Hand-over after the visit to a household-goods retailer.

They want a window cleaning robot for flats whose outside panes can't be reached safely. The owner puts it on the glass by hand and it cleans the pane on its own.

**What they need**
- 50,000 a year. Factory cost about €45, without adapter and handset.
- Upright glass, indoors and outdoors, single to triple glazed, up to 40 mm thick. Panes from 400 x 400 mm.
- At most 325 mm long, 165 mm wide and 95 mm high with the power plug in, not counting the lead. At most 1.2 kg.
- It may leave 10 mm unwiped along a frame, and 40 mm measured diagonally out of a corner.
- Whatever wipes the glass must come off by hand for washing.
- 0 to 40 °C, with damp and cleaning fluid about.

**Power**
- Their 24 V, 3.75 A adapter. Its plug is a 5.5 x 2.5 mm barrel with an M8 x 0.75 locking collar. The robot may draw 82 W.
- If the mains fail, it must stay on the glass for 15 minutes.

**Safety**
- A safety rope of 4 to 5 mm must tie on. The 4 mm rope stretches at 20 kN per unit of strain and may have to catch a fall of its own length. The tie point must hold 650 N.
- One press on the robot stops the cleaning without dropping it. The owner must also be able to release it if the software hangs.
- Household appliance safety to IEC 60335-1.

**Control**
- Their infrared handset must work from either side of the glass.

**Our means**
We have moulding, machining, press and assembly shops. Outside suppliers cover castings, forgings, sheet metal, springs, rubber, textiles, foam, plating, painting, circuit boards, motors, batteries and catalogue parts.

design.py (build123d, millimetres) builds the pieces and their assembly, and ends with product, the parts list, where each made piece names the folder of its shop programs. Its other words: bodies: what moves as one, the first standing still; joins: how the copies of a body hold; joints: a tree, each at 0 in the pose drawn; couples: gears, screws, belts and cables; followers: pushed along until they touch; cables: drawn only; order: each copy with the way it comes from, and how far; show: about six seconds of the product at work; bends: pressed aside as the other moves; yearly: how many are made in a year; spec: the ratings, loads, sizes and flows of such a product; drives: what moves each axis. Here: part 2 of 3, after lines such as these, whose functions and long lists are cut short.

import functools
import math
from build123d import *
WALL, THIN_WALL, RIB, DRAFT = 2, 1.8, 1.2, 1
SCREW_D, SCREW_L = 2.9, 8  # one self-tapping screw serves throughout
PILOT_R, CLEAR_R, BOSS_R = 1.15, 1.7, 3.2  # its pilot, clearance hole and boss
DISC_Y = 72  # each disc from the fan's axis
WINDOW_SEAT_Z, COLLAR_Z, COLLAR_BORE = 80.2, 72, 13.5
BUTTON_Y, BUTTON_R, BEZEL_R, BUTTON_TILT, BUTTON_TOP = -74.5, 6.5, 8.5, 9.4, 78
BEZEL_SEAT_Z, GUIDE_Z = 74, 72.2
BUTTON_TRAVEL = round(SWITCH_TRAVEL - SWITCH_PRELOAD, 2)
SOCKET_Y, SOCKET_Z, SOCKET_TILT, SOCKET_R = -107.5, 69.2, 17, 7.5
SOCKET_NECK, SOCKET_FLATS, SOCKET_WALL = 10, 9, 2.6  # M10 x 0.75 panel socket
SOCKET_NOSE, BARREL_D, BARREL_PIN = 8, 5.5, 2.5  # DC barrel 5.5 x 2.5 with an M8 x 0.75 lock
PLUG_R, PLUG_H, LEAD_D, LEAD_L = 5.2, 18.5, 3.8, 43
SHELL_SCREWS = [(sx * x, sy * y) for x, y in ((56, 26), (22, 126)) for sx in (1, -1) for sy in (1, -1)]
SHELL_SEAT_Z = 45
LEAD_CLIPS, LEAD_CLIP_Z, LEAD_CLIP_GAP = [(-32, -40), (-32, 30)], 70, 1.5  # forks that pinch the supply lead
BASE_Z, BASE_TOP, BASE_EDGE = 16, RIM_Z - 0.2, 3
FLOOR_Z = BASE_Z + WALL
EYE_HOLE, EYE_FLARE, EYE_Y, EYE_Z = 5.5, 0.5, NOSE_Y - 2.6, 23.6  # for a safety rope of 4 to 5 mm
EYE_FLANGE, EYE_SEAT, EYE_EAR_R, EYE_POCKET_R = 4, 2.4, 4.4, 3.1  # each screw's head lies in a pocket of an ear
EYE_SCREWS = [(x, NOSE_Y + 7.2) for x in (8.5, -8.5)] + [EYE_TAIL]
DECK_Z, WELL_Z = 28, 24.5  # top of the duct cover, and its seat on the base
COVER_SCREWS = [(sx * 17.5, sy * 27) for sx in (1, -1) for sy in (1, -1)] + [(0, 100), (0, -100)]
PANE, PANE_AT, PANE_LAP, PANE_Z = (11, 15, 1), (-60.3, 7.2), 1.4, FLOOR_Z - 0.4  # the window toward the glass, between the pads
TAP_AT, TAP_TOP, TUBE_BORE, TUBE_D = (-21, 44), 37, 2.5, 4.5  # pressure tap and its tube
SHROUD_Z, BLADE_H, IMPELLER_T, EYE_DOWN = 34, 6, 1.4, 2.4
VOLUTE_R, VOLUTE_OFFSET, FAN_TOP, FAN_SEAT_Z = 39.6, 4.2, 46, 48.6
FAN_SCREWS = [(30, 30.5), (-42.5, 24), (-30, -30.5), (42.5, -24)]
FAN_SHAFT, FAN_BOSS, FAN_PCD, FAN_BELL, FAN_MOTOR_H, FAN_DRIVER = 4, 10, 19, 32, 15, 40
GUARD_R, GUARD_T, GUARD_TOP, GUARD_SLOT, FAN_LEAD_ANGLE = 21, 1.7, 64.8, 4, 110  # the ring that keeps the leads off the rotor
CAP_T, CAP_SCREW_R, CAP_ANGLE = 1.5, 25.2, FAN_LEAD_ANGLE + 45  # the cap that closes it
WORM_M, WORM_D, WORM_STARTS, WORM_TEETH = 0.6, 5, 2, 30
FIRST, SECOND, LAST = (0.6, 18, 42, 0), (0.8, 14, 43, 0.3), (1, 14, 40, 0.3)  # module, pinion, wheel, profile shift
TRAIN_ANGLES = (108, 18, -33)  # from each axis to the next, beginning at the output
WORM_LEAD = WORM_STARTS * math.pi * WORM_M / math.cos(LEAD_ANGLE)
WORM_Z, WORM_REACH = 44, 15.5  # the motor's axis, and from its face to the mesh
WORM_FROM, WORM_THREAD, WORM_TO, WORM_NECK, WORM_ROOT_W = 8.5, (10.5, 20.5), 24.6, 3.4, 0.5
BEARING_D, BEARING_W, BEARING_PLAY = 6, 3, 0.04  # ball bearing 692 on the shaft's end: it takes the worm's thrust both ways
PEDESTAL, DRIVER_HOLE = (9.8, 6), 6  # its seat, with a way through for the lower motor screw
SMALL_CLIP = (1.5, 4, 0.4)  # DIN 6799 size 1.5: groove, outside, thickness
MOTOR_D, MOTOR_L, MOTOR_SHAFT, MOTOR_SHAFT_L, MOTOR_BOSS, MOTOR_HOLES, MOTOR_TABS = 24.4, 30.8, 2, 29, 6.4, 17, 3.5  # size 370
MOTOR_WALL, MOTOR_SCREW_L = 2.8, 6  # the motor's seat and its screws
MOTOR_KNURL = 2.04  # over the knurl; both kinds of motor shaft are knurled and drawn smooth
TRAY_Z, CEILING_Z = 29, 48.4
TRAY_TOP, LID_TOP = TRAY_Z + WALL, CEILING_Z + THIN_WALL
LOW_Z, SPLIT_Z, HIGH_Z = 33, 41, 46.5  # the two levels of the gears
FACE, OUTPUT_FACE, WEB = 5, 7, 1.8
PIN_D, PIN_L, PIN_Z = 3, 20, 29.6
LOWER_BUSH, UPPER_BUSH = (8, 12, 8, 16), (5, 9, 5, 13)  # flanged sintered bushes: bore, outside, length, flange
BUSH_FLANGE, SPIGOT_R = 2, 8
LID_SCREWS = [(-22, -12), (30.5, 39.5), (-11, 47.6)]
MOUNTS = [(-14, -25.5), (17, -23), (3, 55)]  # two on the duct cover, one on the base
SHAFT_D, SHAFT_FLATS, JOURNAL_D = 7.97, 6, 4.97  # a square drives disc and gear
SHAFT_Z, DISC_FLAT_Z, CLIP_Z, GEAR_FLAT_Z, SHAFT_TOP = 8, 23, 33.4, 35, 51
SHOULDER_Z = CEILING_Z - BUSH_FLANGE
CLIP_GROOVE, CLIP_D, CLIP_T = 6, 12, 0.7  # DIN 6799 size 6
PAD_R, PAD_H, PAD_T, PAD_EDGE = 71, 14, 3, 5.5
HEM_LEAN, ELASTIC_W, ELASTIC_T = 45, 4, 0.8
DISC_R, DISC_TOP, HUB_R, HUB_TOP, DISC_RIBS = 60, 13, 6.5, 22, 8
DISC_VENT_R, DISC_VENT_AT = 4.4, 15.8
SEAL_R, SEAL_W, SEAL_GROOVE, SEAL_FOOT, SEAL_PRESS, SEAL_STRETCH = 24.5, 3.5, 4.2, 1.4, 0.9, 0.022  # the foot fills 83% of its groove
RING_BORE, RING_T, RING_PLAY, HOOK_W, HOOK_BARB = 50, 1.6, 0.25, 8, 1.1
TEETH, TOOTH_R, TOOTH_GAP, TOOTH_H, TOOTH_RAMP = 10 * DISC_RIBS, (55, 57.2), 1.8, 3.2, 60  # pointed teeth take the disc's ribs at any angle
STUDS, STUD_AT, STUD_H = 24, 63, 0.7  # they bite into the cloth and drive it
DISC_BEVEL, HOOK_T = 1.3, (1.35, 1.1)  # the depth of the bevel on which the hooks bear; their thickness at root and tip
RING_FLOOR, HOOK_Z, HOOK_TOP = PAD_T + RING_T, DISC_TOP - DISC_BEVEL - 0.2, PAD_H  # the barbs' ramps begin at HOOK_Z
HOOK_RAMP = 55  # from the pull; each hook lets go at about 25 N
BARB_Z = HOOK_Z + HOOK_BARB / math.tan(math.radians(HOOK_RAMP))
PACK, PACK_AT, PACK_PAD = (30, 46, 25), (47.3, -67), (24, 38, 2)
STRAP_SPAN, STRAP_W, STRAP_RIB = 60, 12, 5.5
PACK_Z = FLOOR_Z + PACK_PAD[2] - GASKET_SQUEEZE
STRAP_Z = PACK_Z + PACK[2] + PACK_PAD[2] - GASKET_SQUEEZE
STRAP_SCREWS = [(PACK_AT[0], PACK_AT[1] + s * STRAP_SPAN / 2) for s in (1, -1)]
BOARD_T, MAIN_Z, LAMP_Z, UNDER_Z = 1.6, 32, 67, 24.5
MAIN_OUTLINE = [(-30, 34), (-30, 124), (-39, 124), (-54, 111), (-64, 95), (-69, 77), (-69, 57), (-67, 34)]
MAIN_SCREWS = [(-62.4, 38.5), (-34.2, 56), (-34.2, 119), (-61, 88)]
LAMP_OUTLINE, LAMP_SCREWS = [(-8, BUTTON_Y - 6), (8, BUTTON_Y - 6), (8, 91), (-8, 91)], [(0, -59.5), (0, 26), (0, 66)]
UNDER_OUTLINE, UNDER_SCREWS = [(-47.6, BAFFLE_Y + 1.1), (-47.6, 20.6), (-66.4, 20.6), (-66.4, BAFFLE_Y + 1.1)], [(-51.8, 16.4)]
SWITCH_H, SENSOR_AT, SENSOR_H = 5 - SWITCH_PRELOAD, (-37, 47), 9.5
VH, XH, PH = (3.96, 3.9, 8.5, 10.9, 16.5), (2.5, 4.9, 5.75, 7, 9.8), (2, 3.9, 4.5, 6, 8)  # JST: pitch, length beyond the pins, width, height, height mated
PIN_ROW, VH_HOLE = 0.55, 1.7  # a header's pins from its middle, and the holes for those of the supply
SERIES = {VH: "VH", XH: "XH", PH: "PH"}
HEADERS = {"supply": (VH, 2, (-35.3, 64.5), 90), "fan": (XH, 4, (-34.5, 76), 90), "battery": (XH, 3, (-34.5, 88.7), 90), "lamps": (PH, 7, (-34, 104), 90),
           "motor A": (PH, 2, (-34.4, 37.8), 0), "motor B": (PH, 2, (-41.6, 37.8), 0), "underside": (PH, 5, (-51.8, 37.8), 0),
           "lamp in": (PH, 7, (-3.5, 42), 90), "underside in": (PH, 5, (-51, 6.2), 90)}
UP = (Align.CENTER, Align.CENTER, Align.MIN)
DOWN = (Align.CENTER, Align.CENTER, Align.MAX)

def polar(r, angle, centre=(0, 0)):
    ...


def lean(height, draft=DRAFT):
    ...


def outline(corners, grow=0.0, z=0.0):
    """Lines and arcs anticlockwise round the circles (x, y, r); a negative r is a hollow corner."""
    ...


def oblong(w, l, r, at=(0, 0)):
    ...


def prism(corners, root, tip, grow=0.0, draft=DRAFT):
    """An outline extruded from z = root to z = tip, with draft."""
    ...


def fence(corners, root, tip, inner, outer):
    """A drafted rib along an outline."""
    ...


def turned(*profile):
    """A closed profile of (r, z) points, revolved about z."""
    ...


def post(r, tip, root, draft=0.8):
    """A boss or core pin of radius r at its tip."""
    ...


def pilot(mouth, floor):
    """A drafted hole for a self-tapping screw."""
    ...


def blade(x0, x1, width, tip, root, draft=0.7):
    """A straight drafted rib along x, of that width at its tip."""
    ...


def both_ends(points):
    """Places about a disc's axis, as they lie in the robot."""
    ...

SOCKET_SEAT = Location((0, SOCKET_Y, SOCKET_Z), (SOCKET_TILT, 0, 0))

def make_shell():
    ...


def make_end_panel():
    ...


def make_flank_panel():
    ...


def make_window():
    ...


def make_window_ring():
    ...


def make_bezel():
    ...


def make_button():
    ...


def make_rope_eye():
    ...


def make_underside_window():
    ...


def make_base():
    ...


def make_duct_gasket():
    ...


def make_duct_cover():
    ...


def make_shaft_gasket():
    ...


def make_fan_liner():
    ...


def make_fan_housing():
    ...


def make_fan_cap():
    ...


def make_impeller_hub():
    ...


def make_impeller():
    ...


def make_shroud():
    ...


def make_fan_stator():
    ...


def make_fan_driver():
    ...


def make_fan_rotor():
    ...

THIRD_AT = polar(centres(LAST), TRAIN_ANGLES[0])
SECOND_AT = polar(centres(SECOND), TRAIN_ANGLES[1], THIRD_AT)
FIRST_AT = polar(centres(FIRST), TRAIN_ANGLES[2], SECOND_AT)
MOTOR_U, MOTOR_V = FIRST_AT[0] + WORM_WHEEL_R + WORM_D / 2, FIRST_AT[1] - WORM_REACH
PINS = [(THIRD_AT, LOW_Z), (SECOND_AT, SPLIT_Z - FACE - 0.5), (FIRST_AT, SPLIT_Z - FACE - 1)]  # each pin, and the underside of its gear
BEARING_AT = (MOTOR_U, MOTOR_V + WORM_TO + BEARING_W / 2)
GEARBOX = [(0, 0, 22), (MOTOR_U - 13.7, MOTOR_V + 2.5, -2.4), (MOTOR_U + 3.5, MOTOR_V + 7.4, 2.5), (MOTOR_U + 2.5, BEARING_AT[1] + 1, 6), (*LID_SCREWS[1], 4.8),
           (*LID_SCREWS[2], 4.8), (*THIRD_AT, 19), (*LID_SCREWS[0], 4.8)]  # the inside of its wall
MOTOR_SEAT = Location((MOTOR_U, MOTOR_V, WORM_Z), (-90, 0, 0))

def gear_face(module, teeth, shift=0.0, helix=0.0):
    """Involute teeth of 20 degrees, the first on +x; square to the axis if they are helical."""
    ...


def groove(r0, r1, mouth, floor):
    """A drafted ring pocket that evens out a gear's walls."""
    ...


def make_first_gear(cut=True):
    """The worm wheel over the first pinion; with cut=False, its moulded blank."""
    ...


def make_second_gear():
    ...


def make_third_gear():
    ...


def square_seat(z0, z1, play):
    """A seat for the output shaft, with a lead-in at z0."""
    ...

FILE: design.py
def make_output_gear():
    low, top = LOW_Z + 0.5, SHOULDER_Z - 0.4
    web, rim = low + (OUTPUT_FACE - WALL) / 2, LAST[0] * LAST[2] / 2 - 4
    with BuildPart() as gear:
        extrude(Pos(0, 0, low) * gear_face(LAST[0], LAST[2], -LAST[3]), OUTPUT_FACE, dir=(0, 0, 1))
        add(post(rim, web, low), mode=Mode.SUBTRACT)
        add(post(rim, web + WALL, low + OUTPUT_FACE), mode=Mode.SUBTRACT)
        add(post(6.1, top, web))
        add(post(6.1, GEAR_FLAT_Z, web))
        with PolarLocations(0, 6):
            add(blade(5.5, rim + 0.5, RIB, low + OUTPUT_FACE - 0.4, web + WALL))
        add(square_seat(GEAR_FLAT_Z, top, 0.04), mode=Mode.SUBTRACT)
    return gear.part


def make_worm():
    tip, root, flank = WORM_D / 2 + WORM_M, WORM_D / 2 - 1.25 * WORM_M, math.tan(math.radians(20))
    with BuildPart() as worm:
        neck, (first, last) = WORM_NECK / 2, WORM_THREAD
        add(turned((0, WORM_FROM), (neck - 0.2, WORM_FROM), (neck, WORM_FROM + 0.2), (neck, first), (tip, first), (tip, last), (neck, last), (neck, WORM_TO), (0, WORM_TO)))
        wide = WORM_ROOT_W / 2 + (tip + 0.1 - root) * flank
        section = Face(Wire.make_polygon([(root, 0, -WORM_ROOT_W / 2), (tip + 0.1, 0, -wide), (tip + 0.1, 0, wide), (root, 0, WORM_ROOT_W / 2)]))
        turn = Solid.sweep(section, Wire([Edge.make_helix(WORM_LEAD, WORM_LEAD, root)]), is_frenet=True)
        for start in range(WORM_STARTS):
            for k in range(-2, 2):
                add(Pos(0, 0, WORM_REACH + k * WORM_LEAD) * Rot(0, 0, 90 + 180 * start) * turn, mode=Mode.SUBTRACT)
        bore = MOTOR_SHAFT / 2
        add(turned((0, WORM_FROM), (bore + 0.3, WORM_FROM), (bore, WORM_FROM + 0.3), (bore, WORM_TO), (0, WORM_TO)), mode=Mode.SUBTRACT)
    return worm.part


def make_output_shaft():
    r, j, g, c = SHAFT_D / 2, JOURNAL_D / 2, CLIP_GROOVE / 2, 0.4
    with BuildPart() as shaft:
        add(turned((0, SHAFT_Z), (r - c, SHAFT_Z), (r, SHAFT_Z + c), (r, CLIP_Z - 0.05), (g, CLIP_Z - 0.05), (g, CLIP_Z + CLIP_T + 0.05), (r, CLIP_Z + CLIP_T + 0.05),
                   (r, SHOULDER_Z - c), (r - c, SHOULDER_Z), (j, SHOULDER_Z), (j, SHAFT_TOP - c), (j - c, SHAFT_TOP), (0, SHAFT_TOP)))
        for z0, z1 in ((SHAFT_Z, DISC_FLAT_Z), (GEAR_FLAT_Z, SHOULDER_Z)):
            with Locations((0, 0, z0)), PolarLocations(SHAFT_FLATS / 2 + 1, 4):
                Box(2, SHAFT_D, z1 - z0, align=UP, mode=Mode.SUBTRACT)
        add(turned((0, SHAFT_Z), (1.5, SHAFT_Z), (1.5, SHAFT_Z + 8), (1.25, SHAFT_Z + 8), (1.25, SHAFT_Z + 10), (0, SHAFT_Z + 10.75)), mode=Mode.SUBTRACT)  # M3
    return shaft.part


def cradle(r, length):
    """A half-round seat along y on the worm's axis, which opens upward."""
    top = WORM_Z + 3
    edges = [Edge.make_three_point_arc((-r, 0, WORM_Z), (0, 0, WORM_Z - r), (r, 0, WORM_Z)),
             *Wire.make_polygon([(r, 0, WORM_Z), (r + 0.1, 0, top - 1.2), (r + 0.6, 0, top), (-r - 0.6, 0, top), (-r - 0.1, 0, top - 1.2), (-r, 0, WORM_Z)], close=False).edges()]
    return Pos(0, -length / 2) * Solid.extrude(Face(Wire(edges)), (0, length, 0))


def driver_way(beyond):
    """The hole under the bearing, in line with the lower motor screw."""
    middle = WORM_TO + BEARING_W / 2
    return MOTOR_SEAT * Pos(0, MOTOR_HOLES / 2) * post(DRIVER_HOLE / 2, middle - PEDESTAL[1] / 2 - 0.4, middle + PEDESTAL[1] / 2 + beyond, 0.6)


def make_gearbox_tray():
    wall_top, spigot = WORM_Z + MOTOR_HOLES / 2 + 3.6, TRAY_TOP + BUSH_FLANGE - LOWER_BUSH[2]
    with BuildPart() as tray:
        with BuildSketch(Plane.XY.offset(TRAY_Z)):
            add(Face(outline(GEARBOX, THIN_WALL)))
            for at, toward in zip(MOUNTS, ((0, 0), (0, 0), (MOUNTS[2][0], 30))):
                SlotCenterPoint(((at[0] + toward[0]) / 2, (at[1] + toward[1]) / 2), at, 8)
            with Locations((MOTOR_U - 2, MOTOR_V)):
                Rectangle(26, 8, align=(Align.CENTER, Align.MIN))
        extrude(amount=WALL)
        add(fence(GEARBOX, TRAY_TOP, TRAY_TOP + 1.2, -0.1 - RIB, -0.1))  # the rim that centres the lid
        with BuildPart():  # motor wall: square on the motor's side, drafted on the other
            with BuildSketch(Plane.XZ.offset(-MOTOR_V)):
                with Locations((MOTOR_U, 0)):
                    Polygon((-13.4, TRAY_TOP), (10.8, TRAY_TOP), (10.4, WORM_Z + 6), (4.5, wall_top), (-4.5, wall_top), (-13, WORM_Z + 4), align=None)
            extrude(amount=-2 * MOTOR_WALL)
            split(bisect_by=Plane((0, MOTOR_V + MOTOR_WALL, WORM_Z), z_dir=(0, 1, lean(1, 0.6))), keep=Keep.BOTTOM)
        with Locations(MOTOR_SEAT):
            Cylinder(MOTOR_BOSS / 2 + 0.05, 2 * MOTOR_WALL + 1, mode=Mode.SUBTRACT)
            with GridLocations(0, MOTOR_HOLES, 1, 2):
                Cylinder(CLEAR_R - 0.1, 2 * MOTOR_WALL + 1, mode=Mode.SUBTRACT)
        with Locations(BEARING_AT):  # the bearing's cradle: a shoulder on each side of its outer ring
            add(prism(oblong(*PEDESTAL, 0.6), TRAY_TOP, WORM_Z + 2.5, 0, 0.6))
            add(cradle(BEARING_D / 2 + BEARING_PLAY, BEARING_W + 2 * BEARING_PLAY), mode=Mode.SUBTRACT)
            add(cradle(BEARING_D / 2 - 0.5, 2 * PEDESTAL[1]), mode=Mode.SUBTRACT)
        add(driver_way(0.4), mode=Mode.SUBTRACT)
        add(post(SPIGOT_R, spigot, TRAY_Z))
        bore = LOWER_BUSH[1] / 2 - 0.04
        add(turned((0, spigot), (bore, spigot), (bore, TRAY_TOP - 0.4), (bore + 0.4, TRAY_TOP), (0, TRAY_TOP)), mode=Mode.SUBTRACT)
        for at, gear_z in PINS:
            with Locations(at):
                top, r = gear_z - 0.1, PIN_D / 2 - 0.015
                add(post(2.9, top, TRAY_TOP, 3))
                add(post(2.9, PIN_Z - 1.2, TRAY_Z, 3))
                add(turned((0, PIN_Z), (r, PIN_Z), (r, top - 0.3), (r + 0.3, top), (0, top)), mode=Mode.SUBTRACT)
        with Locations(*LID_SCREWS):
            add(post(BOSS_R - 0.3, CEILING_Z, TRAY_TOP))
            add(pilot(CEILING_Z, CEILING_Z - SCREW_L), mode=Mode.SUBTRACT)
            add(post(1.5, CEILING_Z - SCREW_L - 1.5, TRAY_Z), mode=Mode.SUBTRACT)
        with Locations(*MOUNTS):
            add(post(CLEAR_R, TRAY_Z, TRAY_TOP, 0), mode=Mode.SUBTRACT)
    return tray.part


def lid_opening():
    """The lid is open toward the motor wall."""
    return Pos(0, MOTOR_V + 4.2) * blade(MOTOR_U - 13.5, MOTOR_U + 4, 4.4, CEILING_Z - 0.6, TRAY_TOP + 0.2, 3)


def make_gearbox_lid():
    foot, cap = TRAY_TOP + 0.2, SHOULDER_Z + UPPER_BUSH[2] + 0.4
    with BuildPart() as lid:
        add(prism(GEARBOX, foot, LID_TOP, THIN_WALL, 0.6))
        add(prism(GEARBOX, foot, CEILING_Z, 0, 0.6), mode=Mode.SUBTRACT)
        add(post(UPPER_BUSH[1] / 2 + THIN_WALL, cap + 1.4, LID_TOP))  # a blind seat, which keeps the grease in
        bore = UPPER_BUSH[1] / 2 - 0.04
        add(turned((0, CEILING_Z), (bore + 0.4, CEILING_Z), (bore, CEILING_Z + 0.4), (bore, cap), (0, cap)), mode=Mode.SUBTRACT)
        with Locations(*[at for at, _ in PINS]):
            low, r = HIGH_Z + 0.4, PIN_D / 2 + 0.04
            add(post(2.8, low, CEILING_Z))
            add(post(2.8, PIN_Z + PIN_L + 2, LID_TOP))
            add(turned((0, low), (r + 0.4, low), (r, low + 0.4), (r, PIN_Z + PIN_L + 0.5), (0, PIN_Z + PIN_L + 0.5)), mode=Mode.SUBTRACT)
        with Locations(*LID_SCREWS):
            add(post(CLEAR_R, CEILING_Z, LID_TOP, 0), mode=Mode.SUBTRACT)
        with Locations(BEARING_AT):  # it keeps the bearing in its cradle
            add(blade(-1.5, 1.5, 2, WORM_Z + BEARING_D / 2 + 0.1, CEILING_Z))
        add(lid_opening(), mode=Mode.SUBTRACT)
        with Locations((MOTOR_U, MOTOR_V + 3.3, CEILING_Z - 1)):
            Box(6.6, 5.2, 4, align=UP, mode=Mode.SUBTRACT)  # notch for the upper motor screw
    return lid.part


def make_drive_motor():
    with BuildPart() as motor:
        Cylinder(MOTOR_D / 2, MOTOR_L - 3, align=DOWN)
        fillet(motor.edges().group_by(Axis.Z)[-1], 0.9)
        Cylinder(MOTOR_D / 2 - 0.5, MOTOR_L, align=DOWN)
        Cylinder(MOTOR_BOSS / 2, 1.7, align=UP)
        Cylinder(MOTOR_SHAFT / 2 + 0.02, 12, mode=Mode.SUBTRACT)
        with Locations((0, 0, -MOTOR_L)):
            Cylinder(MOTOR_BOSS / 2, 1.5, align=DOWN)
            with GridLocations(MOTOR_HOLES, 0, 2, 1):
                Box(0.4, 2.2, MOTOR_TABS, align=DOWN)
        with GridLocations(0, MOTOR_HOLES, 1, 2):
            Cylinder(1.5, 4, align=DOWN, mode=Mode.SUBTRACT)
    return motor.part


def make_motor_shaft():
    with BuildPart() as shaft:
        with Locations((0, 0, -5.9)):
            Cylinder(MOTOR_SHAFT / 2, MOTOR_SHAFT_L + 5.9, align=UP)
        with Locations((0, 0, WORM_THREAD[0])):
            Cylinder(MOTOR_KNURL / 2, 8, align=UP)
        chamfer(shaft.edges().group_by(Axis.Z)[-1], 0.2)
        low, high = WORM_TO + BEARING_W, WORM_TO + BEARING_W + SMALL_CLIP[2] + 0.05
        add(turned((SMALL_CLIP[0] / 2, low), (MOTOR_SHAFT, low), (MOTOR_SHAFT, high), (SMALL_CLIP[0] / 2, high)), mode=Mode.SUBTRACT)  # groove for the clip
    return shaft.part


def make_bearing_inner():
    with BuildPart() as ring:
        Cylinder(WORM_NECK / 2, BEARING_W, align=UP)
        Cylinder(MOTOR_SHAFT / 2, BEARING_W, align=UP, mode=Mode.SUBTRACT)
    return ring.part


def make_bearing_outer():
    bore, shield, r = WORM_NECK / 2 + 0.02, BEARING_D / 2 - 0.5, BEARING_D / 2
    with BuildPart() as ring:  # with its balls and shields
        add(turned((bore, 0.3), (shield, 0.3), (shield, 0), (r, 0), (r, BEARING_W), (shield, BEARING_W), (shield, BEARING_W - 0.3), (bore, BEARING_W - 0.3)))
        chamfer(ring.edges().filter_by(GeomType.CIRCLE).group_by(SortBy.RADIUS)[-1], 0.15)
    return ring.part


def make_bush(bore, outside, length, flange):
    with BuildPart() as bush:
        add(turned((bore / 2, BUSH_FLANGE - length), (outside / 2, BUSH_FLANGE - length), (outside / 2, 0), (flange / 2, 0), (flange / 2, BUSH_FLANGE), (bore / 2, BUSH_FLANGE)))
        rims = bush.edges().filter_by(GeomType.CIRCLE).group_by(Axis.Z)
        chamfer(rims[0] + rims[-1], 0.3)
    return bush.part


def make_gear_pin():
    with BuildPart() as pin:
        Cylinder(PIN_D / 2, PIN_L, align=UP)
        chamfer(pin.edges().filter_by(GeomType.CIRCLE), 0.3)
    return pin.part


def make_e_clip(seat, outside, thickness):
    jaw, mouth = 0.433 * seat, 0.6 * seat
    with BuildPart() as clip:
        with BuildSketch():
            Circle(outside / 2)
            Circle(seat / 2, mode=Mode.SUBTRACT)
            Polygon((0, -jaw), (seat / 3, -jaw), (0.6 * outside, -mouth), (0.6 * outside, mouth), (seat / 3, jaw), (0, jaw), align=None, mode=Mode.SUBTRACT)
            with PolarLocations(0.48 * seat, 2, 115, 260):
                Circle(seat / 4, mode=Mode.SUBTRACT)
        extrude(amount=thickness)
    return clip.part


# ================================================================ disc, ring and pad
def disc_rib():
    under, edge, half = DISC_TOP - WALL, RING_FLOOR + 0.6, RIB / 2
    flank = [(0.1, edge), (half, edge + (half - 0.1) * math.tan(math.radians(TOOTH_RAMP))), (half + 0.07, under)]
    section = Face(Wire.make_polygon([(TOOTH_R[0] - 1.5, y, z) for y, z in flank + [(-y, z) for y, z in flank[::-1]]]))
    return blade(HUB_R - 0.5, TOOTH_R[0] - 1.4, RIB, edge, under) + Solid.extrude(section, (DISC_R - TOOTH_R[0], 0, 0))


def make_disc():
    under = DISC_TOP - WALL
    with BuildPart() as disc:
        add(post(DISC_R - lean(DISC_TOP - RING_FLOOR, 0.8), DISC_TOP, RING_FLOOR))
        chamfer(disc.edges().group_by(Axis.Z)[0], 0.3)
        rim = DISC_R - lean(DISC_TOP - DISC_BEVEL - RING_FLOOR, 0.8)  # the bevel keeps the ring's hooks low, clear of the base as the vacuum draws it down
        add(turned((rim - lean(DISC_BEVEL, HOOK_RAMP), DISC_TOP), (rim, DISC_TOP - DISC_BEVEL), (DISC_R, DISC_TOP - DISC_BEVEL), (DISC_R, DISC_TOP)), mode=Mode.SUBTRACT)
        add(post(DISC_R - WALL, under, RING_FLOOR, 1.5), mode=Mode.SUBTRACT)
        add(post(HUB_R, HUB_TOP, DISC_TOP))
        add(post(HUB_R, SHAFT_Z - WALL, under))
        with PolarLocations(0, DISC_RIBS):  # they keep the cloth off the vents; their outer ends are pointed, and drive the pad ring
            add(disc_rib())
        add(groove(SEAL_R + 0.9, SEAL_R + 0.9 + RIB, under, under - 3))
        top = DISC_TOP + SEAL_FOOT  # the seal's groove, with a lead-in on each side
        for r, s in ((SEAL_R, -1), (SEAL_R + SEAL_GROOVE, 1)):
            add(turned((r, DISC_TOP), (r + s * RIB, DISC_TOP), (r + s * RIB, top), (r + s * 0.3, top), (r, top - 0.3)))
        with PolarLocations(DISC_VENT_AT, DISC_RIBS, 180 / DISC_RIBS):
            add(post(DISC_VENT_R, under, DISC_TOP, 0), mode=Mode.SUBTRACT)
        add(square_seat(HUB_TOP, SHAFT_Z, 0.04), mode=Mode.SUBTRACT)
        add(post(CLEAR_R, SHAFT_Z - WALL, SHAFT_Z, 0), mode=Mode.SUBTRACT)
    return disc.part


def make_lip_seal():
    r, bore, top = SEAL_R, SEAL_R * (1 - SEAL_STRETCH), BASE_Z + SEAL_PRESS - DISC_TOP
    with BuildPart() as seal:  # stretched into its groove; the lip leans outward, so that the vacuum presses it on
        add(turned((bore, 0), (bore + SEAL_W, 0), (bore + SEAL_W, SEAL_FOOT), (r + 2.1, SEAL_FOOT), (r + 5.6, top - 0.45), (r + 5.6, top), (r + 5, top), (r + 0.35, SEAL_FOOT), (bore, SEAL_FOOT)))
    return seal.part


def hook_side(*profile):
    """A side view of the pad ring's hook, between flanks that lean 3 degrees."""
    return Solid.extrude(Face(Wire.make_polygon([(r, -HOOK_W, z) for r, z in profile])), (0, 2 * HOOK_W, 0)) & blade(0, PAD_R, HOOK_W, BASE_Z, 0, 3)


def hook_window():
    """The opening under a hook's barb."""
    r = DISC_R + RING_PLAY
    return hook_side((r - HOOK_BARB - 0.6, PAD_T), (r + 0.1, PAD_T), (r, HOOK_Z), (r - HOOK_BARB, BARB_Z))


def ring_tooth():
    """Straight flanks under a pointed roof."""
    half, shoulder = (2 * math.pi * TOOTH_R[0] / TEETH - TOOTH_GAP) / 2, RING_FLOOR + TOOTH_H
    top = shoulder + (half - 0.1) * math.tan(math.radians(TOOTH_RAMP))
    flank = [(half + 0.05, RING_FLOOR), (half, shoulder), (0.1, top)]
    side = [(y, z) for y, z in flank + [(-y, z) for y, z in flank[::-1]]]
    ends = [Wire.make_polygon([(r + s * lean(z - RING_FLOOR), y, z) for y, z in side]) for r, s in zip(TOOTH_R, (1, -1))]
    return Solid.make_loft(ends, ruled=True)


def make_pad_ring():
    outer, top, r = PAD_R - PAD_T, PAD_H - PAD_T, DISC_R + RING_PLAY
    with BuildPart() as ring:
        with BuildSketch(Plane.XZ) as section:
            Polygon((RING_BORE, PAD_T), (outer - 0.08, PAD_T), (outer, top - 2.4), (outer - 1.15, top - 0.45), (outer - RING_T - 0.2, top - 0.45),
                    (outer - RING_T - 0.3, RING_FLOOR), (RING_BORE, RING_FLOOR), align=None)
            fillet(section.vertices().group_by(Axis.Y)[0].sort_by(Axis.X)[-1], PAD_EDGE - PAD_T)
        revolve(axis=Axis.Z)
        with BuildPart() as collar:  # it centres the disc; its gaps free the hooks
            rim = RING_FLOOR + 3.6
            add(turned((r, RING_FLOOR), (r + 1.4, RING_FLOOR), (r + 1.34, rim), (r + 0.7, rim), (r + 0.05, rim - 1)))
            with PolarLocations(0, 4):
                add(blade(r - 2, r + 3, HOOK_W + 4, RING_FLOOR, top), mode=Mode.SUBTRACT)
        with PolarLocations(0, TEETH, 180 / TEETH):
            add(ring_tooth())
        with PolarLocations(0, 4):
            add(hook_side((r, RING_FLOOR), (r + HOOK_T[0], RING_FLOOR), (r + HOOK_T[1], HOOK_TOP), (r + 0.1, HOOK_TOP), (r - HOOK_BARB, BARB_Z + 0.15), (r - HOOK_BARB, BARB_Z), (r, HOOK_Z)))
            add(hook_window(), mode=Mode.SUBTRACT)
        with PolarLocations(STUD_AT, STUDS, 180 / STUDS):
            add(post(0.35, PAD_T - STUD_H, PAD_T, 35))
    return ring.part


def pad_form(inset, top):
    """The pad's outside, or with an inset its inside: round-edged, and drawn in toward the top."""
    r, bend = PAD_R - inset, PAD_EDGE - inset
    knee = PAD_H - PAD_EDGE + bend * math.tan(math.radians(HEM_LEAN / 2))
    with BuildPart() as form:
        with BuildSketch(Plane.XZ) as section:
            Polygon((0, inset), (r, inset), (r, knee), (r - lean(top - knee, HEM_LEAN), top), (0, top), align=None)
            fillet(section.vertices().group_by(Axis.X)[-1], bend)
        revolve(axis=Axis.Z)
    return form.part


def make_pad():
    # A bonnet of microfibre: its hem is gathered over a form and the elastic is sewn to it. Drawn stretched on, without its gathers
    with BuildPart() as pad:
        add(pad_form(0, PAD_H))
        add(pad_form(PAD_T, PAD_H), mode=Mode.SUBTRACT)
    return pad.part


def make_pad_elastic():
    hem = pad_form(PAD_T, PAD_H).faces().sort_by(Axis.Z)[-1].edge().radius
    edges = [(hem, 0), polar(ELASTIC_W, HEM_LEAN - 90, (hem, 0))]
    with BuildPart() as band:  # sewn inside the hem; a quarter shorter when free, it draws the hem in over the ring
        add(turned(*edges, *[polar(ELASTIC_T, HEM_LEAN + 180, edge) for edge in edges[::-1]]))
    return band.part


# ================================================================ battery, boards and leads
def make_battery():
    with BuildPart() as pack:
        Box(*PACK, align=UP)
        fillet(pack.edges(), 2.7)
    return pack.part


def make_battery_pad():
    with BuildPart() as pad:
        with BuildSketch():
            RectangleRounded(*PACK_PAD[:2], 2)
        extrude(amount=PACK_PAD[2])
    return pad.part


def make_battery_strap():
    with BuildPart() as strap:
        with BuildSketch():
            SlotCenterToCenter(STRAP_SPAN, STRAP_W, rotation=90)
            with GridLocations(0, STRAP_SPAN, 1, 2):
                Circle(CLEAR_R, mode=Mode.SUBTRACT)
        extrude(amount=THIN_WALL)
        with GridLocations(STRAP_W - 3, 0, 2, 1):
            add(blade(-0.7, 0.7, STRAP_SPAN + 4, THIN_WALL + STRAP_RIB, THIN_WALL))
    return strap.part


def make_board(corners, screws):
    with BuildPart() as board:
        with BuildSketch():
            Polygon(*corners, align=None)
            with Locations(*screws):
                Circle(1.6, mode=Mode.SUBTRACT)
        extrude(amount=BOARD_T)
    return board.part


def make_main_board():
    series, ways, at, angle = HEADERS["supply"]
    with BuildPart() as board:
        add(make_board(MAIN_OUTLINE, MAIN_SCREWS))
        with Locations(Pos(polar(PIN_ROW, angle + 90, at)) * Rot(0, 0, angle)), GridLocations(series[0], 0, ways, 1):
            Cylinder(VH_HOLE / 2, BOARD_T, align=UP, mode=Mode.SUBTRACT)
    return board.part


def make_lamp_board():
    return make_board(LAMP_OUTLINE, LAMP_SCREWS)


def make_underside_board():
    return make_board(UNDER_OUTLINE, UNDER_SCREWS)


def make_header(series, ways):
    pitch, ends, width, height, _ = series
    length = (ways - 1) * pitch + ends
    with BuildPart() as header:
        Box(length, width, height, align=UP)
        with Locations((0, 0, 1.6)):
            Box(length - 1.2, width - 1.2, height, align=UP, mode=Mode.SUBTRACT)
        with Locations((0, -width / 2, 2.6)):
            Box(length - 3.4, 2, height, align=UP, mode=Mode.SUBTRACT)  # keyway
    return header.part


def make_lead_plug(series, ways):
    pitch, ends, width, height, mated = series
    length = (ways - 1) * pitch + ends
    with BuildPart() as plug:
        with Locations((0, 0, 1.6)):
            Box(length - 1.2, width - 1.16, mated - 1.6, align=UP)
        with Locations((0, -width / 2 + 0.6, 3)):
            Box(length - 3.6, 1.2, mated - 3, align=UP)  # key
        with Locations((0, 0, mated)):
            Box(length, width - 1.2, 0.8, align=DOWN)
    return plug.part


def make_switch_body():
    with BuildPart() as body:
        Box(6, 6, 3.5, align=UP)
        with GridLocations(7.5, 4.5, 2, 2):
            Box(1.5, 0.7, 0.3, align=UP)
        with Locations((0, 0, SWITCH_H - 2.3 - BUTTON_TRAVEL)):
            Cylinder(1.8, 3, align=UP, mode=Mode.SUBTRACT)
    return body.part


def make_switch_plunger():
    with BuildPart() as plunger:
        with Locations((0, 0, SWITCH_H)):
            Cylinder(1.75, 2.3, align=DOWN)
        chamfer(plunger.edges().group_by(Axis.Z)[-1], 0.15)
    return plunger.part


def make_pressure_sensor():
    with BuildPart() as sensor:
        Box(7, 7, 3.5, align=UP)
        with GridLocations(8.5, 2.54, 2, 3):
            Box(1.5, 0.5, 0.25, align=UP)
        add(post(1.5, SENSOR_H, 3.5, 0))
        add(post(0.5, 2, SENSOR_H, 0), mode=Mode.SUBTRACT)
    return sensor.part


def make_pressure_tube():
    span, bend = math.dist(TAP_AT, SENSOR_AT), MAIN_Z + BOARD_T + SENSOR_H + 1
    with BuildPart() as tube:
        with BuildLine(Plane.XZ):
            Line((0, DECK_Z + 2), (0, bend))
            ThreePointArc((0, bend), (span / 2, bend + span / 2), (span, bend))
            Line((span, bend), (span, MAIN_Z + BOARD_T + 3.5))
        with BuildSketch(Plane.XY.offset(DECK_Z + 2)):
            Circle(TUBE_D / 2)
            Circle(TUBE_BORE / 2, mode=Mode.SUBTRACT)
        sweep()
    return tube.part


def make_socket():
    with BuildPart() as socket:
        Cylinder(SOCKET_NECK / 2, 7, align=DOWN)
        Box(SOCKET_FLATS, 2 * SOCKET_NECK, 20, mode=Mode.INTERSECT)
        Cylinder(SOCKET_R, 1.6, align=UP)
        fillet(socket.edges().group_by(Axis.Z)[-1], 0.8)
        Cylinder(SOCKET_NOSE / 2, 6, align=UP)
        add(turned((BARREL_PIN / 2, -3.5), (BARREL_D / 2 + 0.05, -3.5), (BARREL_D / 2 + 0.05, 6), (0, 6), (0, 4.5), (BARREL_PIN / 2, 4.5)), mode=Mode.SUBTRACT)
        with Locations((0, 0, -7)), GridLocations(5, 0, 2, 1):
            Box(0.4, 2.2, 3, align=DOWN)  # solder tags
    return socket.part


def make_socket_nut():
    with BuildPart() as nut:
        with BuildSketch():
            RegularPolygon(6.5, 6, major_radius=False)
            Circle(SOCKET_NECK / 2, mode=Mode.SUBTRACT)
        extrude(amount=-2.4)
    return nut.part


def make_plug_collar():
    ribs = [(PLUG_R - 0.6 * (k % 4 in (0, 3)), 1.6 + 0.55 * k) for k in range(16)]
    with BuildPart() as collar:
        add(turned((SOCKET_NOSE / 2, 1.6), *ribs, (3.2, ribs[-1][1]), (3.2, 7.2), (SOCKET_NOSE / 2, 7.2)))
    return collar.part


def make_plug():
    r, bend, sweep_angle = PLUG_R - 0.9, 4.5, 90 - SOCKET_TILT + 4
    knee = PLUG_H - r - bend + 0.4
    axis = Pos(0, -bend, knee) * Rot(sweep_angle, 0, 0) * Pos(0, bend)
    with BuildPart() as plug:
        add(turned((BARREL_PIN / 2 + 0.03, -3), (BARREL_D / 2, -3), (BARREL_D / 2, 6), (3.9, 6), (3.9, 7.1), (3.1, 7.1), (3.1, knee), (0, knee), (0, 5), (BARREL_PIN / 2 + 0.03, 5)))
        with BuildSketch(Plane.XY.offset(knee)):
            Circle(r)
        revolve(axis=Axis((0, -bend, knee), (1, 0, 0)), revolution_arc=sweep_angle)
        add(axis * turned((0, 0), (r, 0), (4, 6), (3.2, 11), (3.2, 14), (LEAD_D / 2, 15), (LEAD_D / 2, LEAD_L - bend), (0, LEAD_L - bend)))  # strain relief and lead
    return plug.part


def make_screw(d, length, head, high, point):
    """A pan head with a cross recess."""
    with BuildPart() as screw:
        Cylinder(head / 2, high, align=UP)
        fillet(screw.edges().group_by(Axis.Z)[-1], 0.45 * high)
        tip = (0.3, 0.8 * d) if point else (0.38 * d, 0.12 * d)
        add(turned((0, 0), (d / 2, 0), (d / 2, tip[1] - length), (tip[0], -length), (0, -length)))
        with Locations((0, 0, high)):
            for turn in (0, 90):
                Box(0.5 * head, 0.13 * head, 0.6 * high, rotation=(0, 0, turn), align=DOWN, mode=Mode.SUBTRACT)
    return screw.part


# ================================================================ places
def meshed(angle, teeth, toward, mate):
    """The angle of a gear with mate teeth that lies toward that side of one with so many teeth standing at angle."""
    return toward + 180 + teeth / mate * (toward - angle) + 180 / mate


THIRD_TURN = meshed(0, LAST[2], TRAIN_ANGLES[0], LAST[1])
SECOND_TURN = meshed(THIRD_TURN, SECOND[2], TRAIN_ANGLES[1], SECOND[1])
FIRST_TURN = meshed(SECOND_TURN, FIRST[2], TRAIN_ANGLES[2], FIRST[1])
WORM_TURN = 90 - FIRST_TURN * WORM_TEETH / WORM_STARTS
DRIVES = [Pos(0, DISC_Y), Pos(0, -DISC_Y) * Rot(0, 0, 180)]
FLIP = Rot(180, 0, 0)
BOARD_FACES = {"lamp in": Pos(0, 0, LAMP_Z) * FLIP, "underside in": Pos(0, 0, UNDER_Z + BOARD_T)}


def header_seat(name):
    _, _, at, angle = HEADERS[name]
    return Pos(at) * Rot(0, 0, angle) * BOARD_FACES.get(name, Pos(0, 0, MAIN_Z + BOARD_T))


def headers(series, ways):
    return [header_seat(name) for name, row in HEADERS.items() if row[:2] == (series, ways)]


def seats(points, z, flip=False):
    return [Pos(x, y, z) * (FLIP if flip else Location()) for x, y in points]


# Where the self-tapping screws sit, by what they hold
SCREWS = {"lid A": seats(both_ends(LID_SCREWS)[:3], LID_TOP), "lid B": seats(both_ends(LID_SCREWS)[3:], LID_TOP),
          "cover": seats(COVER_SCREWS, WELL_Z + THIN_WALL), "fan": seats(FAN_SCREWS, FAN_TOP), "drives": seats(both_ends(MOUNTS), TRAY_TOP),
          "strap": seats(STRAP_SCREWS, STRAP_Z + THIN_WALL), "main board": seats(MAIN_SCREWS, MAIN_Z + BOARD_T),
          "cap": seats([polar(CAP_SCREW_R, CAP_ANGLE + turn) for turn in (0, 180)], GUARD_TOP + CAP_T), "eye": seats(EYE_SCREWS, EYE_Z + EYE_SEAT),
          "underside board": seats(UNDER_SCREWS, UNDER_Z + BOARD_T), "lamp board": seats(LAMP_SCREWS, LAMP_Z, True), "shell": seats(SHELL_SCREWS, SHELL_SEAT_Z - THIN_WALL, True)}
MOTOR_SCREWS = [MOTOR_SEAT * Pos(0, s * MOTOR_HOLES / 2, MOTOR_WALL + s * lean(MOTOR_HOLES / 2, 0.6)) for s in (1, -1)]

if __name__ == "__main__":
    flank_panel, shaft_gasket, battery_pad, pad = make_flank_panel(), make_shaft_gasket(), make_battery_pad(), make_pad()
    tray, lid, motor, motor_shaft, worm = make_gearbox_tray(), make_gearbox_lid(), make_drive_motor(), make_motor_shaft(), make_worm()
    first, second, third, output = make_first_gear(), make_second_gear(), make_third_gear(), make_output_gear()
    shaft, e_clip, pin, lower_bush, upper_bush = make_output_shaft(), make_e_clip(CLIP_GROOVE, CLIP_D, CLIP_T), make_gear_pin(), make_bush(*LOWER_BUSH), make_bush(*UPPER_BUSH)
    inner_ring, outer_ring, worm_clip = make_bearing_inner(), make_bearing_outer(), make_e_clip(*SMALL_CLIP)
    disc, seal, ring, elastic = make_disc(), make_lip_seal(), make_pad_ring(), make_pad_elastic()
    screw, motor_screw = make_screw(SCREW_D, SCREW_L, 5.5, 2.4, True), make_screw(3, MOTOR_SCREW_L, 5.6, 2.4, False)
    disc_screw, fan_screw = make_screw(3, 8, 5.6, 2.4, False), make_screw(2.5, 5, 5, 2.1, False)
    jst = {row[:2]: (make_header(*row[:2]), make_lead_plug(*row[:2])) for row in HEADERS.values()}
    fan_seat, switch_seat = Pos(0, 0, FAN_SEAT_Z), Pos(0, BUTTON_Y, LAMP_Z + BOARD_T)
    tube_turn = math.degrees(math.atan2(SENSOR_AT[1] - TAP_AT[1], SENSOR_AT[0] - TAP_AT[0]))
    assembly = Compound(children=[
        Location() * make_base(),  # Base-1
        Location() * make_rope_eye(),  # Rope eye-1
        Pos(*PANE_AT, PANE_Z) * make_underside_window(),  # Underside window-1
        Location() * make_shell(),  # Top shell-1
        Location() * make_end_panel(),  # End panel-1
        *[Rot(0, 0, turn) * flank_panel for turn in (0, 180)],  # Flank panel
        Pos(0, 0, WINDOW_SEAT_Z) * make_window(),  # Window-1

        Pos(0, 0, WINDOW_SEAT_Z) * make_window_ring(),  # Window ring-1
        Pos(0, BUTTON_Y, BEZEL_SEAT_Z) * make_bezel(),  # Bezel-1
        Pos(0, BUTTON_Y, GUIDE_Z) * make_button(),  # Button-1
        SOCKET_SEAT * make_socket(),  # Power socket-1
        SOCKET_SEAT * Pos(0, 0, -SOCKET_WALL) * make_socket_nut(),  # Socket nut-1
        SOCKET_SEAT * make_plug(),  # Power plug-1
        SOCKET_SEAT * make_plug_collar(),  # Plug collar-1
        Pos(0, 0, FLOOR_Z) * make_duct_gasket(),  # Duct gasket-1
        Location() * make_duct_cover(),  # Duct cover-1
        *[at * Pos(0, 0, DECK_Z) * shaft_gasket for at in DRIVES],  # Shaft gasket
        Pos(0, 0, DECK_Z) * make_fan_liner(),  # Fan gasket-1
        Location() * make_fan_housing(),  # Fan housing-1
        Pos(0, 0, GUARD_TOP) * Rot(0, 0, CAP_ANGLE) * make_fan_cap(),  # Fan cap-1
        fan_seat * make_fan_stator(),  # Fan motor stator-1
        fan_seat * make_fan_driver(),  # Fan motor driver-1
        fan_seat * make_fan_rotor(),  # Fan motor rotor-1
        *[Pos(*polar(FAN_PCD / 2, 120 * k), FAN_SEAT_Z - WALL) * FLIP * fan_screw for k in range(3)],  # Fan motor screw, nylon patch
        Pos(0, 0, SHROUD_Z + IMPELLER_T) * make_impeller(),  # Impeller-1
        Pos(0, 0, SHROUD_Z + IMPELLER_T) * make_impeller_hub(),  # Impeller hub-1
        Pos(0, 0, SHROUD_Z + IMPELLER_T) * make_shroud(),  # Impeller shroud-1
        *[at * tray for at in DRIVES],  # Gearbox tray
        *[at * lid for at in DRIVES],  # Gearbox lid
        *[at * MOTOR_SEAT * motor for at in DRIVES],  # Drive motor
        *[at * MOTOR_SEAT * motor_shaft for at in DRIVES],  # Drive motor shaft
        *[at * place * motor_screw for at in DRIVES for place in MOTOR_SCREWS],  # Drive motor screw, nylon patch
        *[at * MOTOR_SEAT * Rot(0, 0, WORM_TURN) * worm for at in DRIVES],  # Worm
        *[at * MOTOR_SEAT * Pos(0, 0, WORM_TO) * inner_ring for at in DRIVES],  # Worm bearing inner ring
        *[at * MOTOR_SEAT * Pos(0, 0, WORM_TO) * outer_ring for at in DRIVES],  # Worm bearing outer ring
        *[at * MOTOR_SEAT * Pos(0, 0, WORM_TO + BEARING_W) * Rot(0, 0, 90) * worm_clip for at in DRIVES],  # Worm clip
        *[at * Pos(FIRST_AT) * Rot(0, 0, FIRST_TURN) * first for at in DRIVES],  # Worm wheel
        *[at * Pos(SECOND_AT) * Rot(0, 0, SECOND_TURN) * second for at in DRIVES],  # Second gear
        *[at * Pos(THIRD_AT) * Rot(0, 0, THIRD_TURN) * third for at in DRIVES],  # Third gear
        *[at * output for at in DRIVES],  # Output gear
        *[at * Pos(*place, PIN_Z) * pin for at in DRIVES for place, _ in PINS],  # Gear pin
        *[at * shaft for at in DRIVES],  # Output shaft
        *[at * Pos(0, 0, CLIP_Z) * e_clip for at in DRIVES],  # E-clip
        *[at * Pos(0, 0, TRAY_TOP) * lower_bush for at in DRIVES],  # Lower bush
        *[at * Pos(0, 0, CEILING_Z) * FLIP * upper_bush for at in DRIVES],  # Upper bush
        *[at * disc for at in DRIVES],  # Disc
        *[at * Pos(0, 0, SHAFT_Z - WALL) * FLIP * disc_screw for at in DRIVES],  # Disc screw, nylon patch
        *[at * Pos(0, 0, DISC_TOP) * seal for at in DRIVES],  # Lip seal
        *[at * ring for at in DRIVES],  # Pad ring
        *[at * pad for at in DRIVES],  # Pad
        *[at * Pos(0, 0, PAD_H) * elastic for at in DRIVES],  # Pad elastic
        *[Pos(*PACK_AT, z) * battery_pad for z in (FLOOR_Z, PACK_Z + PACK[2])],  # Battery pad
        Pos(*PACK_AT, PACK_Z) * make_battery(),  # Battery-1
        Pos(*PACK_AT, STRAP_Z) * make_battery_strap(),  # Battery strap-1
        Pos(0, 0, MAIN_Z) * make_main_board(),  # Main board-1
        Pos(0, 0, LAMP_Z) * make_lamp_board(),  # Lamp board-1
        Pos(0, 0, UNDER_Z) * make_underside_board(),  # Underside board-1
        switch_seat * make_switch_body(),  # Switch-1
        switch_seat * make_switch_plunger(),  # Switch plunger-1
        Pos(*SENSOR_AT, MAIN_Z + BOARD_T) * make_pressure_sensor(),  # Pressure sensor-1
        Pos(TAP_AT) * Rot(0, 0, tube_turn) * make_pressure_tube(),  # Pressure tube-1
        *[at * jst[VH, 2][0] for at in headers(VH, 2)],  # Supply header
        *[at * jst[VH, 2][1] for at in headers(VH, 2)],  # Supply lead plug
        *[at * jst[XH, 3][0] for at in headers(XH, 3)],  # Battery header
        *[at * jst[XH, 3][1] for at in headers(XH, 3)],  # Battery lead plug
        *[at * jst[XH, 4][0] for at in headers(XH, 4)],  # Fan header
        *[at * jst[XH, 4][1] for at in headers(XH, 4)],  # Fan lead plug
        *[at * jst[PH, 2][0] for at in headers(PH, 2)],  # Two-way header
        *[at * jst[PH, 2][1] for at in headers(PH, 2)],  # Two-way plug
        *[at * jst[PH, 5][0] for at in headers(PH, 5)],  # Five-way header
        *[at * jst[PH, 5][1] for at in headers(PH, 5)],  # Five-way plug
        *[at * jst[PH, 7][0] for at in headers(PH, 7)],  # Seven-way header
        *[at * jst[PH, 7][1] for at in headers(PH, 7)],  # Seven-way plug
        *[at * screw for group in SCREWS.values() for at in group],  # Screw
    ])


# ================================================================ the product
def point(place, *at):
    return [round(v, 3) for v in (place * Pos(*at)).position]


def way(place, *direction):
    return [round(b - a, 4) for a, b in zip(point(place, 0, 0, 0), point(place, *direction))]


def copies(name, *numbers):
    return [f"{name}-{k}" for k in numbers]


def screws(group):
    first = sum(len(SCREWS[g]) for g in list(SCREWS)[:list(SCREWS).index(group)])
    return copies("Screw", *range(first + 1, first + 1 + len(SCREWS[group])))


def made(name, material, finish, **more):
    return {name: {"folder": name.lower().replace(" ", "_"), "material": material, "finish": finish, **more}}


def bought(name, what, material, finish, grams, **more):
    return {name: {"bought": what, "material": material, "finish": finish, "grams": grams, **more}}


def thread(male, d, pitch, start, end):
    return {"male": male, "d": d, "pitch": pitch, "from": start, "to": end}


def put(*names, side=(0, 0, 1), travel=60, **more):
    return {"put": list(names), "from": list(side), "travel": travel, **more}


def at_plug(name, wire=0.0):
    """Where a wire leaves a lead's plug, counted from the middle, and which way."""
    series = HEADERS[name][0]
    return point(header_seat(name), wire * series[0], 0, series[4]), way(header_seat(name), 0, 0, 1)


def wire(d, finish, start, between, end):
    """A lead between two terminals; start and end are each a point and the way out of it."""
    through = [["frame", *start], *[["frame", list(p)] for p in between], ["frame", end[0], [-v for v in end[1]]]]
    return {"d": d, "finish": finish, "through": through}


def pair(d, starts, between, header):
    """A red and a black wire, side by side."""
    return [wire(d, finish, start, [(x, y, z + s * d) for x, y, z in between], at_plug(header, s * (HEADERS[header][1] - 1)))
            for finish, start, s in zip(("red plastic", "black plastic"), starts, (-0.5, 0.5))]


def motor_tabs(drive):
    return [(point(drive * MOTOR_SEAT, s * MOTOR_HOLES / 2, 0, -MOTOR_L - MOTOR_TABS), way(drive * MOTOR_SEAT, 0, 0, -1)) for s in (1, -1)]


BELOW = (0, 0, -1)
# Both leads from the shell have slack to lay it on its crown beside the base; the flat lamp lead's points give the way across it too
LAMP_LOOP = [(10, 44, 55, 95), (33, 51, 60, 130), (46, 74, 60, 175), (40, 100, 58.5, 215), (18, 114, 56.5, 255), (-6, 117, 56.5, 275), (-25, 110, 55, 280)]
SUPPLY_RUN = [(-14, -100, 56), (-27, -82, 62), *[(x, y + along, LEAD_CLIP_Z + 2.6) for x, y in LEAD_CLIPS for along in (-6, 0, 6)],
              (-27, 60, 69), (-21, 84, 66), (-31, 101, 62), (-46, 96, 59), (-47, 79, 61), (-39, 67, 60)]
DRIVE_MOTOR = "brushed DC motor 370, 24 V, 7000 rpm at 8 mN m, stall 40 mN m at 1.6 A, with suppression capacitors and a knurled shaft 29 long with a clip groove"
FAN_MOTOR = "brushless outrunner fan motor 2606, 12 to 26 V, 55 W, 1500 rpm/V, held to 22000 rpm, with coated driver, tacho, two ball bearings and knurled shaft"
WORM_BEARING = "ball bearing 692ZZ, 2 x 6 x 3"
SWITCH = "tactile switch 6 x 6 x 5, surface mount, rubber dome, 1.3 mm travel, 5 N"
PLUG = "DC lead 2 x 0.75 with screw-lock elbow plug 5.5 x 2.5, 24 V 5 A"
SOCKET = "screw-lock DC panel socket 5.5 x 2.5, M10, 24 V 5 A"
CONNECTORS = {("Supply header", "Supply lead plug"): (VH, 2), ("Battery header", "Battery lead plug"): (XH, 3), ("Fan header", "Fan lead plug"): (XH, 4),
              ("Two-way header", "Two-way plug"): (PH, 2), ("Five-way header", "Five-way plug"): (PH, 5), ("Seven-way header", "Seven-way plug"): (PH, 7)}
# The header and the plug of each connection
MATED = {name: [f"{piece}-{k}" for piece in pieces] for pieces, kind in CONNECTORS.items()
         for k, name in enumerate((n for n, row in HEADERS.items() if row[:2] == kind), 1)}
BOARD_OF = {"lamp in": "Lamp board-1", "underside in": "Underside board-1"}
ON_MAIN = [name for name in HEADERS if name not in BOARD_OF]
SIDES = list(zip((1, 2), "AB", DRIVES))
# Down the train from the disc: body, pieces, place, turns for one of the axis before, and the piece that it meshes with
TRAIN = [("third gear", "Third gear", THIRD_AT, -LAST[2] / LAST[1], "disc", "Output gear"),
         ("second gear", "Second gear", SECOND_AT, -SECOND[2] / SECOND[1], "third gear", "Third gear"),
         ("worm wheel", "Worm wheel", FIRST_AT, -FIRST[2] / FIRST[1], "second gear", "Second gear")]


def gearbox_steps(k, side, drive):
    toward_gears = way(drive, 0, 1, 0)
    return [{"group": f"shaft {side}", "steps": [put(f"Output shaft-{k}"), put(f"E-clip-{k}", side=way(drive, -1, 0, 0), travel=15)]},
            {"group": f"motor {side}", "steps": [put(f"Drive motor-{k}", f"Drive motor shaft-{k}"), put(f"Worm-{k}", side=toward_gears, travel=25)]},  # to a gauge from the groove: the armature floats in its end play
            {"group": f"lid {side}", "steps": [put(f"Gearbox lid-{k}"), put(f"Upper bush-{k}", side=BELOW, travel=25)]},
            {"group": f"drive {side}", "steps": [
                put(f"Gearbox tray-{k}"), put(f"Lower bush-{k}"), put(*copies("Gear pin", 3 * k - 2, 3 * k - 1, 3 * k)), put(f"@shaft {side}"),
                put(f"Output gear-{k}"), put(f"Second gear-{k}"), put(f"Third gear-{k}"), put(f"Worm wheel-{k}"),
                put(f"Worm bearing outer ring-{k}", f"Worm bearing inner ring-{k}"),
                put(f"@motor {side}", side=way(drive, 0, -1, 0), travel=32, lead=WORM_LEAD, at=point(drive * MOTOR_SEAT, 0, 0, 0)),
                put(*copies("Drive motor screw, nylon patch", 2 * k - 1, 2 * k), side=toward_gears),
                put(f"Worm clip-{k}"),  # then the teeth are greased, which no step says
                put(f"@lid {side}"), put(*screws(f"lid {side}"))]}]


def disc_steps(k, side):
    return [{"group": f"disc {side}", "steps": [put(f"Disc-{k}"), put(f"Lip seal-{k}")]},
            put(f"@disc {side}", side=BELOW), put(f"Disc screw, nylon patch-{k}", side=BELOW),
            {"group": f"bonnet {side}", "steps": [put(f"Pad-{k}"), put(f"Pad elastic-{k}")]},
            {"group": f"pad {side}", "steps": [put(f"Pad ring-{k}"), put(f"@bonnet {side}", side=BELOW)]}, put(f"@pad {side}", side=BELOW)]


SOCKET_AXIS = way(SOCKET_SEAT, 0, 0, 1)
product = {
    "name": "Twin-disc window cleaning robot",
    "yearly": 50000,
    "pieces": {
        **made("Base", "ABS", "black plastic"), **made("Top shell", "ABS", "white plastic"), **made("Rope eye", "zinc", "black paint"),
        **made("Underside window", "PC", "smoked clear plastic"), **made("Fan cap", "ABS", "black plastic"),
        **made("End panel", "PC", "black plastic"), **made("Flank panel", "PC", "black plastic"), **made("Window", "PC", "black plastic"),
        **made("Window ring", "ABS", "chrome"), **made("Bezel", "ABS", "chrome"), **made("Button", "ABS", "#e6e6e8 plastic"),
        **made("Duct cover", "ABS", "dark grey plastic"), **made("Fan housing", "PA6-GF30", "black plastic"), **made("Battery strap", "ABS", "black plastic"),
        **made("Duct gasket", "foam", "black foam"), **made("Shaft gasket", "foam", "black foam"), **made("Fan gasket", "foam", "black foam"),
        **made("Battery pad", "foam", "black foam"),
        **made("Impeller", "PA6-GF30", "grey plastic"), **made("Impeller hub", "brass C360", "brass"), **made("Impeller shroud", "PA6-GF30", "grey plastic"),
        **made("Gearbox tray", "PA6-GF30", "grey plastic"), **made("Gearbox lid", "PA6-GF30", "grey plastic"),
        **made("Worm", "brass C360", "brass"), **made("Worm wheel", "acetal (POM)", "white plastic"), **made("Second gear", "acetal (POM)", "white plastic"),
        **made("Third gear", "acetal (POM)", "white plastic"), **made("Output gear", "acetal (POM)", "white plastic"),
        **made("Output shaft", "stainless steel 303", "stainless steel", threads=[thread(False, 3, 0.5, [0, 0, SHAFT_Z], [0, 0, SHAFT_Z + 8])]),
        **made("Disc", "ABS", "black plastic"), **made("Lip seal", "silicone", "grey rubber"), **made("Pad ring", "PP", "dark grey plastic"),
        **made("Pad", "fabric", "#8c8c8e fabric"),
        **made("Main board", "FR4", "green"), **made("Lamp board", "FR4", "green"), **made("Underside board", "FR4", "green"),
        **bought("Drive motor", DRIVE_MOTOR, "steel", "zinc steel", 50,
                 threads=[thread(False, 3, 0.5, [0, s * MOTOR_HOLES / 2, 0], [0, s * MOTOR_HOLES / 2, -3.5]) for s in (1, -1)]),
        **bought("Drive motor shaft", DRIVE_MOTOR, "hardened steel", "steel", 0.9),
        **bought("Fan motor stator", FAN_MOTOR, "copper on silicon steel", "copper", 28,
                 threads=[thread(False, 2.5, 0.45, [*polar(FAN_PCD / 2, 120 * k), 0], [*polar(FAN_PCD / 2, 120 * k), 3.6]) for k in range(3)]),
        **bought("Fan motor driver", FAN_MOTOR, "FR4", "green", 5), **bought("Fan motor rotor", FAN_MOTOR, "steel", "zinc steel", 22),
        **bought("Worm bearing inner ring", WORM_BEARING, "bearing steel", "steel", 0.1), **bought("Worm bearing outer ring", WORM_BEARING, "bearing steel", "steel", 0.25),
        **bought("Pad elastic", "knitted elastic 4 x 0.8, 310 long, sewn to a ring", "rubber in a polyester knit", "#8c8c8e fabric", 0.8),
        **bought("Lower bush", "flanged sintered bush 8 x 12 x 8, flange 16 x 2", "sintered bronze, oil-soaked", "bronze", 4.5),
        **bought("Upper bush", "flanged sintered bush 5 x 9 x 5, flange 13 x 2", "sintered bronze, oil-soaked", "bronze", 2.4),
        **bought("Gear pin", "hardened dowel pin 3 m6 x 20, steel, ISO 8734", "hardened steel", "steel", 1.1),
        **bought("Battery", "lithium battery pack 4S, 14.8 V 0.6 Ah, with protection, balancer and thermistor", "cells in a PVC sleeve", "blue plastic", 62),
        **bought("Power socket", SOCKET, "brass, nickel-plated", "chrome", 5,
                 threads=[thread(True, SOCKET_NECK, 0.75, [0, 0, -7], [0, 0, 0]), thread(True, SOCKET_NOSE, 0.75, [0, 0, 1.6], [0, 0, 6])]),
        **bought("Socket nut", "panel nut M10 x 0.75", "brass, nickel-plated", "nickel", 1.4, threads=[thread(False, SOCKET_NECK, 0.75, [0, 0, -2.4], [0, 0, 0])]),
        **bought("Power plug", PLUG, "PVC over brass", "black plastic", 4),
        **bought("Plug collar", PLUG, "PA6", "#26262c plastic", 0.4, threads=[thread(False, SOCKET_NOSE, 0.75, [0, 0, 1.6], [0, 0, 6])]),
        **bought("Switch", SWITCH, "PA6", "black plastic", 0.25), **bought("Switch plunger", SWITCH, "POM", "grey plastic", 0.03),
        **bought("Pressure sensor", "pressure sensor XGZP6859D, -10 to 0 kPa, I2C", "PPS", "black plastic", 0.4),
        **bought("Pressure tube", "silicone tube 2.5 x 4.5", "silicone", "clear", 0.5, tube=TUBE_D),
        **{piece: {"bought": f"JST {SERIES[series]} {part}, {ways} ways", "material": "PA6", "finish": "white plastic", "grams": round(0.1 * ways, 1)}
           for pieces, (series, ways) in CONNECTORS.items() for piece, part in zip(pieces, ("board header", "crimp plug"))},
        "E-clip": {"bought": f"DIN6799 {CLIP_GROOVE}"}, "Worm clip": {"bought": f"DIN6799 {SMALL_CLIP[0]}"},
        "Screw": {"bought": f"TAPPING {SCREW_D}x{SCREW_L}"}, "Drive motor screw, nylon patch": {"bought": f"ISO7045 M3x{MOTOR_SCREW_L}"},
        "Disc screw, nylon patch": {"bought": "ISO7045 M3x8"}, "Fan motor screw, nylon patch": {"bought": "ISO7045 M2.5x5"},
    },
    "bodies": {
        "frame": ["Base-1"], "fan": ["Fan motor rotor-1", "Impeller hub-1", "Impeller-1", "Impeller shroud-1"], "button": ["Button-1"], "switch": ["Switch plunger-1"],
        **{f"disc {side}": [f"{piece}-{k}" for piece in ("Output shaft", "Output gear", "E-clip", "Disc", "Disc screw, nylon patch", "Lip seal", "Pad ring", "Pad", "Pad elastic")] for k, side, _ in SIDES},
        **{f"{body} {side}": [f"{piece}-{k}"] for k, side, _ in SIDES for body, piece, *_ in TRAIN},
        **{f"motor {side}": [f"{piece}-{k}" for piece in ("Drive motor shaft", "Worm", "Worm bearing inner ring", "Worm clip")] for k, side, _ in SIDES},
    },
    "joins": [
        *[[piece, "Top shell-1", "glue"] for piece in ("End panel-1", "Flank panel-1", "Flank panel-2", "Window-1", "Bezel-1")],
        ["Window ring-1", "Top shell-1", "snap"], ["Underside window-1", "Base-1", "glue"],
        ["Impeller-1", "Impeller hub-1", "overmould"], ["Impeller-1", "Impeller shroud-1", "weld"],
        ["Impeller hub-1", "Fan motor rotor-1", "press"],  # on the knurl; it is then balanced with the rotor, which no step says
        ["Battery pad-1", "Base-1", "glue"], ["Battery pad-2", "Battery-1", "glue"], ["Fan gasket-1", "Duct cover-1", "glue"],
        ["Switch-1", "Lamp board-1", "solder"], ["Pressure sensor-1", "Main board-1", "solder"],
        ["Pressure tube-1", "Duct cover-1", "press"], ["Pressure tube-1", "Pressure sensor-1", "press"],
        *[[header, BOARD_OF.get(name, "Main board-1"), "solder"] for name, (header, _) in MATED.items()],
        *[[plug, header, "press"] for header, plug in MATED.values()],  # keyed plugs with a friction lock, which a hand pulls
        # Pins and bushes are also shut in between tray, lid and shaft, so that they can't creep out of the plastic
        *[[f"{a}-{k}", f"{b}-{k}", how] for k in (1, 2) for a, b, how in (
            ("Worm", "Drive motor shaft", "press"), ("Lower bush", "Gearbox tray", "press"), ("Upper bush", "Gearbox lid", "press"),
            ("E-clip", "Output shaft", "snap"), ("Worm clip", "Drive motor shaft", "snap"), ("Pad ring", "Disc", "snap"), ("Pad elastic", "Pad", "sew"))],
        *[[f"Gear pin-{n}", f"Gearbox tray-{(n + 2) // 3}", "press"] for n in range(1, 7)],
    ],
    "joints": [
        *[{"name": f"disc {side}", "type": "hinge", "on": "frame", "moves": f"disc {side}", "at": point(drive, 0, 0, TRAY_Z), "axis": [0, 0, 1]} for _, side, drive in SIDES],
        {"name": "fan", "type": "hinge", "on": "frame", "moves": "fan", "at": [0, 0, FAN_SEAT_Z], "axis": [0, 0, 1]},
        *[{"name": f"{body} {side}", "type": "hinge", "on": "frame", "moves": f"{body} {side}", "at": point(drive, *at, SPLIT_Z), "axis": [0, 0, 1]}
          for _, side, drive in SIDES for body, _, at, *_ in TRAIN],
        *[{"name": f"motor {side}", "type": "hinge", "on": "frame", "moves": f"motor {side}", "at": point(drive * MOTOR_SEAT, 0, 0, 0), "axis": way(drive, 0, 1, 0)}
          for _, side, drive in SIDES],
        {"name": "button", "type": "slide", "on": "frame", "moves": "button", "at": [0, BUTTON_Y, GUIDE_Z], "axis": [0, 0, -1], "range": [0, BUTTON_TRAVEL]},
        {"name": "switch", "type": "slide", "on": "frame", "moves": "switch", "at": [0, BUTTON_Y, LAMP_Z + BOARD_T + SWITCH_H], "axis": [0, 0, -1], "range": [0, BUTTON_TRAVEL]},
    ],
